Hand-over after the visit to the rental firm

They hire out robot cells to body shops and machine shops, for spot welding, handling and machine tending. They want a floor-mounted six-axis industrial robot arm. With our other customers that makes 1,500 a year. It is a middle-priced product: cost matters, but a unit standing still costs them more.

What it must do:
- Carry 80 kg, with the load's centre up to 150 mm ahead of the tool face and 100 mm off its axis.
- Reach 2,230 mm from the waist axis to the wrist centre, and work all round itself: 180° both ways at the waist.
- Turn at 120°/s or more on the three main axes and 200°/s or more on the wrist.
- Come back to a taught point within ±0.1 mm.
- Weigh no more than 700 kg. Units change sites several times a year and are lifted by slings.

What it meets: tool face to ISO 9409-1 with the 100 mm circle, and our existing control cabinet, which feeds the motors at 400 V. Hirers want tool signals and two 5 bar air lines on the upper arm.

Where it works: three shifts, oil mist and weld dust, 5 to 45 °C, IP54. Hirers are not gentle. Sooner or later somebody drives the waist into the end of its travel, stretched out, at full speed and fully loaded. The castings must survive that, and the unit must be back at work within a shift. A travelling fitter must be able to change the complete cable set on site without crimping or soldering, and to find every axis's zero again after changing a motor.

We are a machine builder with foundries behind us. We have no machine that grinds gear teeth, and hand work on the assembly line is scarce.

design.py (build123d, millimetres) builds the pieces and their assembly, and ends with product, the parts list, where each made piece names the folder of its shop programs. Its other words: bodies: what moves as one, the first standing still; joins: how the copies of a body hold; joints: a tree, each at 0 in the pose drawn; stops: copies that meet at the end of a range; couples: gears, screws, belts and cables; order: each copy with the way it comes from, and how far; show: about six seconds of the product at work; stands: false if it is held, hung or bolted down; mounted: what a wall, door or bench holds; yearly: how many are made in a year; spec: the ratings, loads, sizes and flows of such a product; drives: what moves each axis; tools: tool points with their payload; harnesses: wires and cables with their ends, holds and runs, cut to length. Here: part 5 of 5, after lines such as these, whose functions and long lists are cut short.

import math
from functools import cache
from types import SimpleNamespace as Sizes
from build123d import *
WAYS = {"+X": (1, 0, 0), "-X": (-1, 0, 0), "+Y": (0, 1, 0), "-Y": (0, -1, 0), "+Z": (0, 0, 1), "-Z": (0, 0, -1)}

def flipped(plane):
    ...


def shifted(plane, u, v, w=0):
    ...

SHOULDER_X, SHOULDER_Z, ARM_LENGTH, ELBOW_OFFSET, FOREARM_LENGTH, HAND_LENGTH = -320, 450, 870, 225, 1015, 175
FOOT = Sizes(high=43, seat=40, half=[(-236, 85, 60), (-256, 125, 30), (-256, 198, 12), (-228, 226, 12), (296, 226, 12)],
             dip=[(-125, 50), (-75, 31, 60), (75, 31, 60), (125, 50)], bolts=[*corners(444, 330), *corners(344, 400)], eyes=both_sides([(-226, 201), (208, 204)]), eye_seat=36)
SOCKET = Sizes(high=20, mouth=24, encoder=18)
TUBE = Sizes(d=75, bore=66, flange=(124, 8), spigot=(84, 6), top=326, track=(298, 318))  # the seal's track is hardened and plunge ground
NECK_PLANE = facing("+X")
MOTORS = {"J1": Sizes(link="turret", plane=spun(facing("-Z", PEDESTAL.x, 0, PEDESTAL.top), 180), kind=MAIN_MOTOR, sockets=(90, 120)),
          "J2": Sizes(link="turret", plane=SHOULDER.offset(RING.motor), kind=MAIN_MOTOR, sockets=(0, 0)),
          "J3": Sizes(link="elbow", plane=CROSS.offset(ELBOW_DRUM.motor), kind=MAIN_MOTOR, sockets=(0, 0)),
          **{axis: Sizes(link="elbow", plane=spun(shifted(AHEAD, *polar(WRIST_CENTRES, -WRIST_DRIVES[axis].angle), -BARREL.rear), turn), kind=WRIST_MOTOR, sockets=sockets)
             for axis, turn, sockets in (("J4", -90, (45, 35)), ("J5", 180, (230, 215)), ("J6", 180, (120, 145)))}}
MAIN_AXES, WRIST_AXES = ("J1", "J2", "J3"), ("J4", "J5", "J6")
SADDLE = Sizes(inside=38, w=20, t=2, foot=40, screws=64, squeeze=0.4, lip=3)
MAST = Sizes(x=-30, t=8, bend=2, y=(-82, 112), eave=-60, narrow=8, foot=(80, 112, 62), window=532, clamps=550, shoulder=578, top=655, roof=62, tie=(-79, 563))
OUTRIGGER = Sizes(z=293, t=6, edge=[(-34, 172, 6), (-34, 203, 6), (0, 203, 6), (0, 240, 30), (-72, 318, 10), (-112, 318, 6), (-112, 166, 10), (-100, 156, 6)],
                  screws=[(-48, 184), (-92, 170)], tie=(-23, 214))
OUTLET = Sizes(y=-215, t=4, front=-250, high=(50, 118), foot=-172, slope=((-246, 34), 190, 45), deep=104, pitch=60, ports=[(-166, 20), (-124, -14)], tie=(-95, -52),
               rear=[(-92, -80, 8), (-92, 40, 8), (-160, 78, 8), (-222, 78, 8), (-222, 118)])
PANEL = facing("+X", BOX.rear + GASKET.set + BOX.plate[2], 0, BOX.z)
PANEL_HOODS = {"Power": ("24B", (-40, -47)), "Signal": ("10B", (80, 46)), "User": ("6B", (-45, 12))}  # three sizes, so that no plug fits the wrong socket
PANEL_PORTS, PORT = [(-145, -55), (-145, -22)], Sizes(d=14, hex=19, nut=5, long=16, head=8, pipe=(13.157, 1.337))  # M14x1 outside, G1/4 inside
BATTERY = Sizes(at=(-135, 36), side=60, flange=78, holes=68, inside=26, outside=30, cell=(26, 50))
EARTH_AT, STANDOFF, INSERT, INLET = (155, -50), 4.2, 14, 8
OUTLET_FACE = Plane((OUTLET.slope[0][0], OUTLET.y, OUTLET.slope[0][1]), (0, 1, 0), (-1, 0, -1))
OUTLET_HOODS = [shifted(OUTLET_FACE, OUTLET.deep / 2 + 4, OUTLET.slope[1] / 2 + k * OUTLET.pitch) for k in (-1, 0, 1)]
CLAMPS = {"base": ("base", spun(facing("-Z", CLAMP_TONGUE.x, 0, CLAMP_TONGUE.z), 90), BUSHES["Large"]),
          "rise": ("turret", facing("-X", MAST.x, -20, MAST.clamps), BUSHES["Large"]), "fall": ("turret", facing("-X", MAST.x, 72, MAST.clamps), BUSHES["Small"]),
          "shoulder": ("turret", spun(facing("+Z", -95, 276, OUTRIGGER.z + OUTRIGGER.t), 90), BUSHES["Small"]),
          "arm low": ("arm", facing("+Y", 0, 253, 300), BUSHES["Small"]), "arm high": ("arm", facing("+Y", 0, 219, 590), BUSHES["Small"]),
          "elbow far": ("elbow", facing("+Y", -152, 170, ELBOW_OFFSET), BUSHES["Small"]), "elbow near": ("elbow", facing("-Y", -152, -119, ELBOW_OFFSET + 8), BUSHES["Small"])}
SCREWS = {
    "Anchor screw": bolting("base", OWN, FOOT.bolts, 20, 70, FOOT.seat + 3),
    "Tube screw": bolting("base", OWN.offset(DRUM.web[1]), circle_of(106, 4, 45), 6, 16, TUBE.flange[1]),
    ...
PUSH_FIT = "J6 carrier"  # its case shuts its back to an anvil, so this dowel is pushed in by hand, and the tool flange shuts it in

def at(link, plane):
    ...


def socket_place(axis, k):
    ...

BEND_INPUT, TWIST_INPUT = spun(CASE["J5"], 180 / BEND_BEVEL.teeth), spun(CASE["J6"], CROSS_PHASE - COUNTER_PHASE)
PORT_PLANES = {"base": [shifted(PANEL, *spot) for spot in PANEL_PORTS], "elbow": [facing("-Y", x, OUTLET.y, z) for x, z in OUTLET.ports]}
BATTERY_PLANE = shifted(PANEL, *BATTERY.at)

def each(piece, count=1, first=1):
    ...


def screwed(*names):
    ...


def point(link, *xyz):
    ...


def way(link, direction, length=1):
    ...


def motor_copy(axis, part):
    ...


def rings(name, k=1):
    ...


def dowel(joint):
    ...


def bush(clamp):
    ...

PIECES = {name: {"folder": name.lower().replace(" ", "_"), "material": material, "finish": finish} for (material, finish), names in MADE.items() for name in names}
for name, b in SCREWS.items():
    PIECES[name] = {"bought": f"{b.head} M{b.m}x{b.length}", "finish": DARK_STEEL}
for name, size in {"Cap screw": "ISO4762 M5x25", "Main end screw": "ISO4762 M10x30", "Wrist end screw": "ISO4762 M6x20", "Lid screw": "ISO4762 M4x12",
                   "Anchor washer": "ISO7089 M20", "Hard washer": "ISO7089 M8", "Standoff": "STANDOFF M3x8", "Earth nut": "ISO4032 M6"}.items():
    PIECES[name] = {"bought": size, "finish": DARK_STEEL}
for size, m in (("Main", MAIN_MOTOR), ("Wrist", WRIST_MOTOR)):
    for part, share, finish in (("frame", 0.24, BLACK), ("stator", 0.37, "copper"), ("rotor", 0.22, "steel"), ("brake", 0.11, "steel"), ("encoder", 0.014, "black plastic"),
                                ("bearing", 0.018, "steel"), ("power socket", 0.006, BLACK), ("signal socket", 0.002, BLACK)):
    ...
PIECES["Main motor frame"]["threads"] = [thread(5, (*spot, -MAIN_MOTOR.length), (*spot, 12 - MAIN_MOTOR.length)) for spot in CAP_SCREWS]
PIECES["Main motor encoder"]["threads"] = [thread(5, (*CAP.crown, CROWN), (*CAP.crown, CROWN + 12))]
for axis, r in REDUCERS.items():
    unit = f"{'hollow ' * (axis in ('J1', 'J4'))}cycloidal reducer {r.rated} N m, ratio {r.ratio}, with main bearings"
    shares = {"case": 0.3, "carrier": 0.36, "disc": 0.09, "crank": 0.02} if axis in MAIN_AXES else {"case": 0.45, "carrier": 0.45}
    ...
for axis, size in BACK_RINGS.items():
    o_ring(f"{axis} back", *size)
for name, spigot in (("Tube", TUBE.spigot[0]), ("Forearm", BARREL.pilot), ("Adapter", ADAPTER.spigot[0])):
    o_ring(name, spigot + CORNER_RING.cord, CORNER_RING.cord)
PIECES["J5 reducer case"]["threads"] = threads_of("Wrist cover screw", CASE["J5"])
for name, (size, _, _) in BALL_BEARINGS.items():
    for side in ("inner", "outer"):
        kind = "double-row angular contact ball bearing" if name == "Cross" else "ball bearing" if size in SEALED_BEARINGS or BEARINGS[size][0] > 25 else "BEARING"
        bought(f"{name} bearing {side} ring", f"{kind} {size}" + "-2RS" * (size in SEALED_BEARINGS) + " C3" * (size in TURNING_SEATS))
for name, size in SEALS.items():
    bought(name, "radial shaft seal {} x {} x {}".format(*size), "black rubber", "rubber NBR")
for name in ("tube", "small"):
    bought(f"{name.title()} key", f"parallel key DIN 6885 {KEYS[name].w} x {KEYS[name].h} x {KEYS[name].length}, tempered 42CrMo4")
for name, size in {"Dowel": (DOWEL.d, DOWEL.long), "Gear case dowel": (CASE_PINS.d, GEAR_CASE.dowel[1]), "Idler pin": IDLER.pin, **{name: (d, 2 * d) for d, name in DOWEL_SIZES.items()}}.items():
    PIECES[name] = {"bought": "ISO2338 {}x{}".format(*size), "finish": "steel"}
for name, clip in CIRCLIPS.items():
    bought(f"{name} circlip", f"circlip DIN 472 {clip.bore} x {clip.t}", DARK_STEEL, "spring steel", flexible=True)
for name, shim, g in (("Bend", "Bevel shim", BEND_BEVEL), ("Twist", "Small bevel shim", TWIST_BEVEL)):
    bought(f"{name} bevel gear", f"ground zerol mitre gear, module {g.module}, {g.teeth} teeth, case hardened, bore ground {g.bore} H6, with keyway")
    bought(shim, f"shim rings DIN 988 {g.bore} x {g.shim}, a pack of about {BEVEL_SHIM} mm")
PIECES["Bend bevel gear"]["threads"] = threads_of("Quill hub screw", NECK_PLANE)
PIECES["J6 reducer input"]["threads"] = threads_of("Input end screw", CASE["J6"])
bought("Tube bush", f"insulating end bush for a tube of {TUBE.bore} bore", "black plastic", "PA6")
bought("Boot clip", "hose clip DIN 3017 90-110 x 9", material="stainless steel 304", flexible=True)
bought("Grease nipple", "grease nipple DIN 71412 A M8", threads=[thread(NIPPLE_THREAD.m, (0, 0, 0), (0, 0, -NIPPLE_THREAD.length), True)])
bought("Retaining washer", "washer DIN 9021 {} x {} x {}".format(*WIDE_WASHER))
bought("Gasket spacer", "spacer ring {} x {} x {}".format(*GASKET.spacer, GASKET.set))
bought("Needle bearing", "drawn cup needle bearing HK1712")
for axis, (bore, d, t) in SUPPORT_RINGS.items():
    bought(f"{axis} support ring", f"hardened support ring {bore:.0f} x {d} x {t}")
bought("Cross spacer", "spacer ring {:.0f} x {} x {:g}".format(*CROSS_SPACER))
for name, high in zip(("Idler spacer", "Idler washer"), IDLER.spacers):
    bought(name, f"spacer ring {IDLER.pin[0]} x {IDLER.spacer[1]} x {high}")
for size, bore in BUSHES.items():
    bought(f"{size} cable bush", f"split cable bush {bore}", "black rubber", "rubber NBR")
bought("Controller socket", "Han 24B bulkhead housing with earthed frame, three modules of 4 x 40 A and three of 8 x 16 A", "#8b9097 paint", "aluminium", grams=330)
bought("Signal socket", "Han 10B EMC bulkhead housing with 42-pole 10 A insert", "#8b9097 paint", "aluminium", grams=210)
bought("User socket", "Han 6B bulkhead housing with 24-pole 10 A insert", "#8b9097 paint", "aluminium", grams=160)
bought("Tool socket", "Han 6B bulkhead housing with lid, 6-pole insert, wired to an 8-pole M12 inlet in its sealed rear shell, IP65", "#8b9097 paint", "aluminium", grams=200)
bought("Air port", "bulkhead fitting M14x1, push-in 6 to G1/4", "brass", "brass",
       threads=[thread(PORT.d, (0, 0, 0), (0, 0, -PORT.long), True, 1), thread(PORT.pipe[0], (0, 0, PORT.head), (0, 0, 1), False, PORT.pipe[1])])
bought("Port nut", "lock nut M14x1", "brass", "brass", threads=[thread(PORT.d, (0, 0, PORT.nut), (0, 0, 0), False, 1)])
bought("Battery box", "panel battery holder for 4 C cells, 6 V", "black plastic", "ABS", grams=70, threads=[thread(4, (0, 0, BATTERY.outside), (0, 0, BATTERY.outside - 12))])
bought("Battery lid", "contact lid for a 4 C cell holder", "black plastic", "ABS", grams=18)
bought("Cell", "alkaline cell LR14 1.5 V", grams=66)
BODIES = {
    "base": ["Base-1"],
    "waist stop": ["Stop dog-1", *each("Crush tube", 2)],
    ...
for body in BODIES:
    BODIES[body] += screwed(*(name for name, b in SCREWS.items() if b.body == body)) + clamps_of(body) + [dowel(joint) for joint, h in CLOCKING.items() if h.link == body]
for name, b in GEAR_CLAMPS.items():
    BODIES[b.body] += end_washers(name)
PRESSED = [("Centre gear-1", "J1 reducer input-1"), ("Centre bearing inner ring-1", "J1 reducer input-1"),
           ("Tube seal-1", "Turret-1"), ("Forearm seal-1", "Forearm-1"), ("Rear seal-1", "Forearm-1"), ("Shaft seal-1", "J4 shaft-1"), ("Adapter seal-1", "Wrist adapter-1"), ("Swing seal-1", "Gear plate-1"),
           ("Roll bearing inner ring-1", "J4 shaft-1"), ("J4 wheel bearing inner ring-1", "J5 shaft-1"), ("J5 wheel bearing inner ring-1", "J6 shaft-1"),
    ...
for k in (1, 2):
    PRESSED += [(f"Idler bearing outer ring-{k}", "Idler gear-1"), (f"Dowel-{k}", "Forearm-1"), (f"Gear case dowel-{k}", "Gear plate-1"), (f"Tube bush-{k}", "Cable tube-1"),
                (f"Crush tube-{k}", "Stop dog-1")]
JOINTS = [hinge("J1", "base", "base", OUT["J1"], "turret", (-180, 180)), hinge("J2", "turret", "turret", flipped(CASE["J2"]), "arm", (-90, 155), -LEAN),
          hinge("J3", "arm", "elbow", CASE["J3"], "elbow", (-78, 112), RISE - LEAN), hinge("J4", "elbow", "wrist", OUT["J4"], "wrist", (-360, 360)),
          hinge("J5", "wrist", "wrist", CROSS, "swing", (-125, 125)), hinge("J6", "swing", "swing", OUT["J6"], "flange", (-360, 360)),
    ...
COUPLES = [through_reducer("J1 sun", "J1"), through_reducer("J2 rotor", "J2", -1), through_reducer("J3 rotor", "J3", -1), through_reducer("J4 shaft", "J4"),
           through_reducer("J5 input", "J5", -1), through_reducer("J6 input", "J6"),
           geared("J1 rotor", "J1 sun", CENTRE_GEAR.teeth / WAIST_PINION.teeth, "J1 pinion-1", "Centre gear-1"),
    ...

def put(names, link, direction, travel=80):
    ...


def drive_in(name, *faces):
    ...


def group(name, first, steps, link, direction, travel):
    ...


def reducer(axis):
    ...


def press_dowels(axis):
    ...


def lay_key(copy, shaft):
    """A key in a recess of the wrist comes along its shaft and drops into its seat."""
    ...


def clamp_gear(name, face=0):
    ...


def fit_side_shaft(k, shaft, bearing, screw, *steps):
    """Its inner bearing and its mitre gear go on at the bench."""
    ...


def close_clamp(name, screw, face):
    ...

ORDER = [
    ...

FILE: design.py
    # The wrist is shimmed and run on the bench, then slid on to the two splines.
    *group("wrist", "Wrist body-1", [
        *group("quill", "Bend quill-1", [
            put("Needle bearing-1", "wrist", "-X"), put(rings("Neck"), "wrist", "-X"), put("Bevel shim-1", "wrist", "-X"), put("Tube key-3", "wrist", "+Y"), put("Bend bevel gear-1", "wrist", "-X"),
            *drive_in("Quill hub screw"), put(rings("Quill"), "wrist", "+X"), *group("spindle", "Twist spindle-1", [put(rings("Spindle"), "wrist", "+X")], "wrist", "+X", 200), put("Bend coupling-1", "wrist", "+X"), *drive_in("Coupling screw"),
            put("Small bevel shim-1", "wrist", "-X"), lay_key("Small key-2", NECK_PLANE), put("Twist bevel gear-1", "wrist", "-X"), *clamp_gear("Spindle end screw")], "wrist", "+X", 220),
        put("Quill circlip-1", "wrist", "+X"), put("Seal sleeve-1", "wrist", "+Y"), put("Swing housing-1", "wrist", "-Y", 160),
        *group("J5 reducer", reducer("J5"), [put(["J5 case O ring-1", "J5 carrier O ring-1", "Bevel shim-2"], "wrist", "+Y"), lay_key("Tube key-4", flipped(BEND_INPUT)),
                                             put("Bend bevel gear-2", "wrist", "+Y"), *drive_in("Input hub screw"), *press_dowels("J5")], "wrist", "-Y", 80),
        *drive_in("J5 carrier screw"), *drive_in("J5 case screw"), put("J5 back O ring-1", "wrist", "-Y"),
        put("Wrist cover-1", "wrist", "-Y"), *drive_in("Wrist cover screw"), *drive_in("Wrist grease plug"),
        *fit_side_shaft(1, "Cross shaft", "Cross", "Cross end screw"), put("Side circlip-1", "wrist", "+Y"), put("Cross spacer-1", "wrist", "+Y"), put("Side gear-1", "wrist", "+Y"), *clamp_gear("Cross end screw", 1),
        *fit_side_shaft(2, "Side shaft", "Side", "Counter end screw", put("Side gear-2", "wrist", "+Y"), put(rings("Cover"), "wrist", "+Y")),
        *group("gear plate", "Gear plate-1", [put(["Swing seal-1", "Idler pin-1", *each("Gear case dowel", 2)], "wrist", "+Y")], "wrist", "+Y", 80),
        put(rings("Swing"), "wrist", "+Y"), put("Idler spacer-1", "wrist", "+Y"),
        *group("idler", "Idler gear-1", [put(rings("Idler", 1), "wrist", "-Y"), put(rings("Idler", 2), "wrist", "+Y")], "wrist", "+Y", 60), put("Idler washer-1", "wrist", "+Y"),
        put("Gear cover-1", "wrist", "+Y"), *drive_in("Gear case screw"), *drive_in("Gear cover screw"), *drive_in("Gear cover plug"), *drive_in("Swing grease plug"),
        *group("J6 reducer", reducer("J6"), [put(["Small bevel shim-4", "J6 back O ring-1"], "wrist", "+X"), lay_key("Small key-7", TWIST_INPUT),
                                             put("Twist bevel gear-4", "wrist", "+X"), *clamp_gear("Input end screw"), *press_dowels("J6")], "wrist", "-X", 60),
        *drive_in("J6 case screw"), put(["J6 carrier O ring-1", dowel(PUSH_FIT)], "wrist", "-X"), put("Tool flange-1", "wrist", "-X"), *drive_in("Flange screw"), *drive_in("Flange grease plug")], "wrist", "-X", 80),
    *({"put": each("Wrist screw", 10, first), "path": [way("wrist", "-X", 28), way("wrist", (-28, 0, up))]} for first, up in ((1, -200), (11, 200))),
    put("Outlet bracket-1", "elbow", "-Y", 250), *drive_in("Outlet screw"),
    *drive_in("Outlet side screw"), *drive_in("Outlet front screw"), put(each("Air port", 2, 3), "elbow", "-Y"), put(each("Port nut", 2, 3), "elbow", "+Y", 30),
    put("Panel gasket-1", "base", "+X"), put(each("Gasket spacer", 8), "base", "+X"),
    *group("base clamp", "Clamp tongue-1", close_clamp("base", "Base clamp screw", 0), "base", "+X", 320), *drive_in("Tongue screw"), *drive_in("Base earth screw"),
    *group("panel", "Connector panel-1", [
        put(each("Standoff", 4), "base", "+X"), put(["Controller socket-1", "Signal socket-1", "User socket-1", "Battery box-1", *each("Air port", 2)], "base", "+X"),
        *drive_in("Large hood screw"), *drive_in("Medium hood screw"), *drive_in("Small hood screw"), *drive_in("Battery screw"), put([*each("Port nut", 2), "Junction board-1"], "base", "-X"),
        *drive_in("Board screw"), *drive_in("Earth screw"), put("Earth nut-1", "base", "+X")], "base", "+X", 80),
    *({"put": [copy], "path": [[0, 0, 16], [-20, -120, 16]]} for copy in ("Waist boot-1", "Boot clip-1")),  # both are opened and go round the harness
    *(step for k, name in enumerate(("rise", "fall", "shoulder")) for step in close_clamp(name, "Turret clamp screw", k)),
    *(step for k, name in enumerate(("arm low", "arm high")) for step in close_clamp(name, "Arm clamp screw", k)),
    *(step for k, name in enumerate(("elbow far", "elbow near")) for step in close_clamp(name, "Elbow clamp screw", k)),
    put(each("Tool socket", 3), "elbow", tuple(OUTLET_FACE.z_dir)), *drive_in("Outlet hood screw"),
    *drive_in("Panel screw"), put(each("Cell", 4), "base", "+X"), put("Battery lid-1", "base", "+X"), put("Lid screw-1", "base", "+X"),
    put("Side gasket-1", "base", "-Y"), put(each("Gasket spacer", 4, 9), "base", "-Y"), put("Side cover-1", "base", "-Y"), *drive_in("Side cover screw"),
    *({"put": [f"Anchor {part}-{k + 1}"], "path": [[0, 0, 75], [0, math.copysign(500, y), 75]]} for k, (_, y) in enumerate(FOOT.bolts) for part in ("washer", "screw"))]

# Wiring. The controller's cabinet holds the supplies, the six-axis amplifier and the stop circuit; a stop opens its contactors, and the brakes fall in.
#   Motors: 400 V from the amplifier through the power socket; 1.5 N m for each A, so 363 V of back EMF at 4000 rpm.
#     The rated torques take 20 A on J1 and 21 A on J2, on 6 mm2, and 13 A on J3, on 2.5 mm2; 49 A peak. J4 to J6 take 3.2 A (9 A peak), on 0.75 mm2.
#     Each motor has a round, screened cable, on whose jacket its plug's gland seals and grips. Jacket and screen would not bear the waist's twist, so they
#     end on the mast, in glue-lined shrink tube; there each screen is joined to its earth core, and at the motor to the plug's shell.
#   Brakes: 90 V DC, 0.4 A each, from the amplifier's brake outputs, on two more cores to each motor's power socket.
#   Encoders: 5 V, 0.2 A each, and an RS-485 pair each, through the signal socket and the junction board with its 2 A fuse.
#     Their screens go on a seventh pin to the board, and through its four screws to the earthed panel.
#   Backup: 6 V from four cells through the junction board's 0.2 A fuse and diode keeps the encoders' counts.
#   Tool: three screened cables of three pairs for 24 V at 2 A and signals, and two air lines, from the panel to the outlets on the elbow.
# The harness is pinned and tested on the bench. Its upper plugs, 28 across at most, go up through the waist's 58 bore one by one; its clamps and the boot
# are split, and its two inserts pass the panel's windows and are screwed into their housings. So it is fitted and changed without drawing a contact.
ENCODER_NETS = ("+5V", "GND", "{}_A", "{}_B", "VBAT", "GND", "SHIELD")
TRUNK_NETS = ["5V_IN", "5V_IN", *(f"{axis}_A" for axis in MOTORS), "GND", "GND", *(f"{axis}_B" for axis in MOTORS)]
POWER = {"J1": (6, 20.1), "J2": (6, 21), "J3": (2.5, 13)} | dict.fromkeys(WRIST_AXES, (0.75, 3.2))  # mm2, amps
JACKETS = {6: 11.6, 2.5: 8.5, 0.75: 6.4}  # the motor cables' diameters; the brake cores lie in the gaps between the others
BRAKE_CORE = 0.34
TURRET_AXES = MAIN_AXES[:2]
ANGLED = {"J1 power": (-0.46, -0.89, 0), "J2 power": (0.96, 0.28, 0), "J2 encoder": (0.96, 0.28, 0)}  # the way the cable leaves each angled plug
COLOURS = ("red", "black", "blue", "white", "yellow", "grey", "green")


def where(place, along=(0, 0, 1), word="out"):
    return {"at": [round(v, 3) for v in place.position], word: [round(v, 5) for v in (Rot(*place.orientation) * Pos(along)).position]}


def panel_insert(copy, name, amps):
    return {"on": "Connector panel-1", "drawn": copy, "by": "heavy-duty", "amps": amps, "keyed": "by the size of its housing",
            **where(at("base", flipped(shifted(PANEL, *PANEL_HOODS[name][1])).offset(INSERT)))}


def motor_plug(axis, k, end):
    return {"on": motor_copy(axis, f"motor {('power', 'signal')[k]} socket")[0], "by": "M12 8" if k else "M23 6" if axis in MAIN_AXES else "M17 7", "keyed": "by its label and its length",
            **({"amps": 30, "mm2": 6} if axis in MAIN_AXES and not k else {}), **({"exit": ANGLED[end]} if end in ANGLED else {}),
            **where(socket_place(axis, k) * Pos(SOCKET.mouth, 0, SOCKET.high), WAYS["+X"])}


def breakout(link, spot, along):
    return {"at": point(link, *spot), "along": way(link, along)}


def led(link, *spots):
    return [point(link, *spot) for spot in spots]


def sleeved(*via, cover="grey sleeve"):
    return {"via": list(via), "cover": cover}


def motor_cores(axis):
    """Net, pin in the panel, place at the jackets' end, colour, mm2 and amps. The panel's first twelve pins are the 40 A ones."""
    (size, amps), k = POWER[axis], list(MOTORS).index(axis)
    cores = [("U", 4 * k + 1, "brown", amps), ("V", 4 * k + 2, "black", amps), ("PE", 4 * k + 4, "green-yellow", 0), ("BRAKE_P", 2 * k + 25, "red", 0.4),
             ("BRAKE_N", 2 * k + 26, "white", 0.4), ("W", 4 * k + 3, "grey", amps)]
    return [(net if net == "PE" else f"{axis}_{net}", pin, 6 * k + n + 1, colour, BRAKE_CORE if "BRAKE" in net else size, load) for n, (net, pin, colour, load) in enumerate(cores)]


def jacket_end(axis):
    return "turret jackets" if axis in TURRET_AXES else "arm jackets"


def power_wires(axis):
    return [[net, f"power.{pin}", f"{jacket_end(axis)}.{place}", f"{size} mm2 {colour} PTFE flex 600 V", load] for net, pin, place, colour, size, load in motor_cores(axis)]


def power_cable(axis):
    return {"kind": f"4x{POWER[axis][0]}+2x{BRAKE_CORE} screened PTFE robot cable 600 V", "d": JACKETS[POWER[axis][0]], "from": jacket_end(axis), "to": f"{axis} power",
            "cores": [[net, str(place), str(n + 1), f"{colour} {size} mm2", load] for n, (net, _, place, colour, size, load) in enumerate(motor_cores(axis))]}


def encoder_cable(axis):
    return {"kind": "7x0.14 screened twisted-pair PTFE torsion robot cable", "d": 4.4, "from": f"{axis} board", "to": f"{axis} encoder",  # three pairs and the screen's drain wire
            "cores": [[net.format(axis), str(n + 1), str(n + 1), COLOURS[n], 0.2 if n < 2 else 0.02] for n, net in enumerate(ENCODER_NETS)]}


def tool_cable(k):
    nets = [*(f"TOOL{k}_{n + 1}" for n in range(6)), "SHIELD"]
    return {"kind": "7x0.25 screened twisted-pair PTFE torsion robot cable", "d": 5, "from": "user", "to": f"tool {k}",  # three pairs and the screen's drain wire
            "cores": [[net, str(len(nets) * (k - 1) + n + 1), str(n + 1), COLOURS[n], 2 if n < 2 else 0.2] for n, net in enumerate(nets)]}


MAST_TIE = (MAST.x + MAST.t / 2, MAST.y[0] - 12.5, MAST.tie[1])
FALL = CLAMPS["fall"][1].offset(SADDLE.inside / 2).origin
MAIN_ENDS = {"power": panel_insert("Controller socket-1", "Power", 40) | {"mm2": 6}, "user": panel_insert("User socket-1", "User", 10),
             **{name: {"by": "strip", "body": "turret", **breakout("turret", Vector(hold) + (0, 0, above), "-Z")} for name, hold, above in (("turret jackets", MAST_TIE, 32), ("arm jackets", FALL, 20))},
             "earth": {"on": "Earth screw-1", "by": "ring M6", **where(at("base", SCREWS["Earth screw"].planes[0]), WAYS["-Y"]), "row": WAYS["-X"]},
             "base earth": {"on": "Base earth screw-1", "by": "ring M6", **where(at("base", SCREWS["Base earth screw"].planes[0]), (-0.8, -0.6, 0)), "row": WAYS["+X"]},
             **{f"{axis} board": {"board": "Junction board-1", "ref": axis, "keyed": "by its label"} for axis in MOTORS},
             **{f"{axis} {name}": motor_plug(axis, k, f"{axis} {name}") for axis in MOTORS for k, name in enumerate(("power", "encoder"))},
             **{f"tool {k + 1}": {"on": f"Tool socket-{k + 1}", "by": "M12 8", "keyed": "by its label and its length", "exit": WAYS["+Y"], **where(at("elbow", flipped(plane).offset(INSERT + INLET)))}
                for k, plane in enumerate(OUTLET_HOODS)},
             **{f"air {2 * n + k + 1}": {"on": f"Air port-{2 * n + k + 1}", "by": "fitting", **where(at(link, flipped(plane).offset(PORT.long)))}
                for n, (link, planes) in enumerate(PORT_PLANES.items()) for k, plane in enumerate(planes)}}
MAIN_HOLDS = {**{name: {"by": bush(name), "after": bush(name), **where(at(link, plane.offset(SADDLE.inside / 2)), WAYS["+Y"], "along")} for name, (link, plane, _) in CLAMPS.items()},
              "outrigger": {"tie": "Outrigger-1", "at": point("turret", *OUTRIGGER.tie, OUTRIGGER.z + OUTRIGGER.t + 14), "along": WAYS["+Y"]},
              "mast": {"tie": "Cable mast-1", **breakout("turret", MAST_TIE, "-Z")},
              "outlet": {"tie": "Outlet bracket-1", **breakout("elbow", (OUTLET.tie[0] - 2, OUTLET.y + OUTLET.t + 7, OUTLET.tie[1]), "-Z")},
              "wrist motors": {"tie": motor_copy("J6", "motor signal socket")[0], **where(socket_place("J6", 1) * Pos(SOCKET.mouth - 5, 14, SOCKET.high), WAYS["+X"], "along")},
              "box": breakout("elbow", (-152, -138, 120), "-Z"), "tunnel": breakout("base", (160, 0, 47), "-X"), "encoders": breakout("base", (285, 72, 56), "-X")}
MAIN_RUNS = [
    # In the base, with slack enough to draw the panel 80 off
    sleeved("power", 300, *led("base", (310, -50, 42), (262, -98, 34), (212, -70, 36), (195, -14, 44)), "tunnel", cover="ties"),
    ["user", 315, *led("base", (325, -62, 98), (290, -92, 74), (228, -102, 66), (192, -48, 58)), "tunnel"],
    ["earth", 375, *led("base", (350, 165, 95), (320, 150, 90), (295, 102, 78), (205, 105, 72), (192, 40, 56)), "tunnel"],
    sleeved("encoders", 222, *led("base", (240, 98, 46), (196, 92, 36), (192, 34, 40)), "tunnel", cover="ties"), ["base earth", 250, *led("base", (310, 112, 66), (275, 88, 70)), "tunnel"],
    *([f"{axis} board", 84 + 6 * (k % 2) + 5 * (k > 3), "encoders"] for k, axis in enumerate(MOTORS)),
    *([f"air {k + 1}", 335, *led("base", (325, -138, 34 + 30 * k), (312, -80, 20 + 40 * k), (275, 5, 22 + 30 * k), (222, 36, 26 + 26 * k)), "tunnel"] for k in range(len(PANEL_PORTS))),
    ["tunnel", 45, "base"],
    # Up through the waist, where 500 of it twist by 360 degrees a metre (the cables bear 400), and to the first two motors
    sleeved("base", 625, *led("base", (30, 0, 72), (0, 0, 150), (0, 0, TUBE.top)), "rise", cover="braid"),
    sleeved("rise", 168, point("turret", -37, -58, 632), "turret jackets", cover="sleeve"), sleeved("turret jackets", 32, "mast", cover="shrink"),
    ["mast", 140, "J1 power"], ["mast", 138, point("turret", -12, -62, 510), "J1 encoder"],
    ["mast", 290, point("turret", -75, -100, 430), "J2 power"], ["mast", 290, point("turret", -75, -118, 440), "J2 encoder"],
    # Under the lower arm's sweep, round the shoulder, along the lower arm and round the elbow
    sleeved("rise", 182, point("turret", -49, 26, 624), "arm jackets", cover="sleeve"), sleeved("arm jackets", 20, "fall", cover="shrink"),
    sleeved("fall", 360, *led("turret", (-50, 72, 420), (-50, 92, 338), (-38, 150, 315)), "outrigger"),
    sleeved("outrigger", 111, point("turret", -42, 259, 315), "shoulder"), sleeved("shoulder", 850, *led("turret", (-300, 280, 300), (-410, 282, 420), (-320, 280, 610)), "arm low"),
    sleeved("arm low", 295, "arm high"), sleeved("arm high", 615, *led("arm", (20, 235, 760), (-20, 215, 900), (-120, 198, 980)), "elbow far"),
    sleeved("elbow far", 475, *led("elbow", (-152, 120, 335), (-152, 0, 362), (-152, -100, 322)), "elbow near"), sleeved("elbow near", 113, "box"),
    # To the four motors and the outlets on the elbow
    *([start, length, *led("elbow", *spots), end] for start, end, length, *spots in (
        ("elbow far", "J4 power", 240, (-110, 192, 285), (-30, 178, 295)), ("elbow far", "J4 encoder", 325, (-105, 195, 295), (30, 185, 298)),
        ("elbow near", "wrist motors", 385, (-115, -148, 140), (0, -162, 112)), ("wrist motors", "J5 power", 105), ("wrist motors", "J5 encoder", 105),
        ("elbow near", "J6 power", 250, (-125, -138, 150), (-55, -136, 118)), ("elbow near", "J6 encoder", 365, (-122, -148, 132), (-40, -140, 102), (45, -136, 98)),
        ("box", "outlet", 205, (-120, -180, 40)), ("outlet", "J3 power", 305, (-50, -203, -125), (55, -201, -142)), ("outlet", "J3 encoder", 290, (-45, -212, -110), (80, -245, -108)),
        ("box", "tool 1", 240, (-172, -100, 62)), ("box", "tool 2", 200, (-150, -98, 20)), ("box", "tool 3", 245, (-112, -98, -20)),
        ("box", "air 3", 130, (-162, -162, 60)), ("box", "air 4", 165, (-128, -166, 40))))]
HARNESSES = [
    {"name": "Arm", "after": "Panel gasket-1", "ends": MAIN_ENDS, "holds": MAIN_HOLDS, "runs": MAIN_RUNS,
     "wires": [*(wire for axis in MOTORS for wire in power_wires(axis)), *(["PE", f"power.{pin}", f"{end}.1", "6 mm2 green-yellow PTFE flex"] for pin, end in ((37, "earth"), (38, "base earth")))],
     "cables": [*(cable(axis) for cable in (power_cable, encoder_cable) for axis in MOTORS), *(tool_cable(k) for k in (1, 2, 3)),
                *({"kind": "PU hose 6x4", "d": 6, "from": f"air {k}", "to": f"air {k + 2}"} for k in (1, 2))]},
    {"name": "Signal link", "after": "Earth screw-1", "ends": {"socket": panel_insert("Signal socket-1", "Signal", 10), "board": {"board": "Junction board-1", "ref": "J7"}},
     "runs": [{"via": ["socket", 100, point("base", 325, 88, 122), "board"], "cover": "twisted"}],
     "wires": [[net, f"socket.{k + 1}", f"board.{k + 1}", f"AWG22 {COLOURS[k // 8 + 2 * (k % 8 > 1)]}", 0.6 if k % 8 < 2 else 0.02] for k, net in enumerate(TRUNK_NETS)]},
    {"name": "Battery lead", "after": "Earth screw-1",
     "ends": {"box": {"on": "Battery box-1", "by": "lead", **where(at("base", flipped(BATTERY_PLANE).offset(BATTERY.inside)))}, "board": {"board": "Junction board-1", "ref": "J8"}},
     "runs": [{"via": ["box", 240, *led("base", (335, -100, 145), (335, 10, 140)), "board"], "cover": "twisted"}],
     "wires": [["CELLS", "box.1", "board.1", "AWG24 red", 0.01], ["GND", "box.2", "board.2", "AWG24 black", 0.01]]}]

# Rated torque at each joint in N m (motor x ratio x about 0.8; J3 by its reducer), the reducer's peak, and the speed in degrees a second.
# J1's peak and speed are the amplifier's limits, which the waist's stop counts on; its reducer bears 7000, and it is geared for 200
DRIVES = {"J1": (2900, 2900, 120), "J2": (4300, 10000, 140), "J3": (2200, 5500, 160), "J4": (390, 1100, 230), "J5": (385, 1100, 230), "J6": (240, 600, 350)}

product = {
    "name": "Six-axis industrial robot arm, 80 kg, 2230 mm",
    "yearly": 1500,
    "pieces": PIECES,
    "bodies": BODIES,
    "joins": [*([a, b, "press"] for a, b in PRESSED), ["Spline sleeve-1", "J6 shaft-1", "glue"], ["Seal sleeve-1", "Wrist body-1", "glue"],
              ["Boot clip-1", "Waist boot-1", "clamp"], ["Waist boot-1", "Turret-1", "press"]],
    "joints": JOINTS,
    "couples": COUPLES,
    "stops": [{"joint": "waist stop", "at": end, "between": [f"Crush tube-{k}", "Base-1"]} for k, end in zip((2, 1), JOINTS[-1]["range"])],
    "drives": [{"joint": axis, "by": motor_copy(axis, "motor stator") + motor_copy(axis, "motor rotor"), "rated": rated, "peak": peak, "speed": speed, "brake": True}
               | ({"with": {"J5": "J4", "J6": "J5"}[axis]} if axis in ("J5", "J6") else {}) for axis, (rated, peak, speed) in DRIVES.items()],
    "tools": [{"on": "Tool flange-1", "at": point("flange", -HAND_LENGTH, 0, 0), "payload_kg": 80}],
    "order": ORDER,
    "harnesses": HARNESSES,
    # The times are for display only: on the robot the amplifier holds the waist to the speed in DRIVES
    "show": [{"move": {"J1": -40, "J2": 55, "J3": -15, "J5": -50}, "seconds": 1.3}, {"move": {"J2": 25, "J3": 0, "J5": -85, "J6": 90}, "seconds": 0.8},
             {"move": {"J1": 145, "J4": 90, "J5": 45, "J6": -180}, "seconds": 1.6}, {"move": {"J2": 60, "J3": 10, "J4": 0, "J5": -60}, "seconds": 1},
             {"move": dict.fromkeys(DRIVES, 0), "seconds": 1.5}],
    "stands": False,
    "mounted": ["Base-1", *screwed("Anchor screw")],
    # The base is open underneath: it is IP54 only once it is bolted to its floor plate
    "spec": {"grams": 620000, "volts": 400, "watts": 2500, "ip": 54, "mates": [["Tool flange-1", "PCD 100"]],
             "flows": [{"of": "air", "bar": 5, "in": point("base", *inlet.origin), "out": point("elbow", *outlet.origin), "bore": 4} for inlet, outlet in zip(*PORT_PLANES.values())]},
}
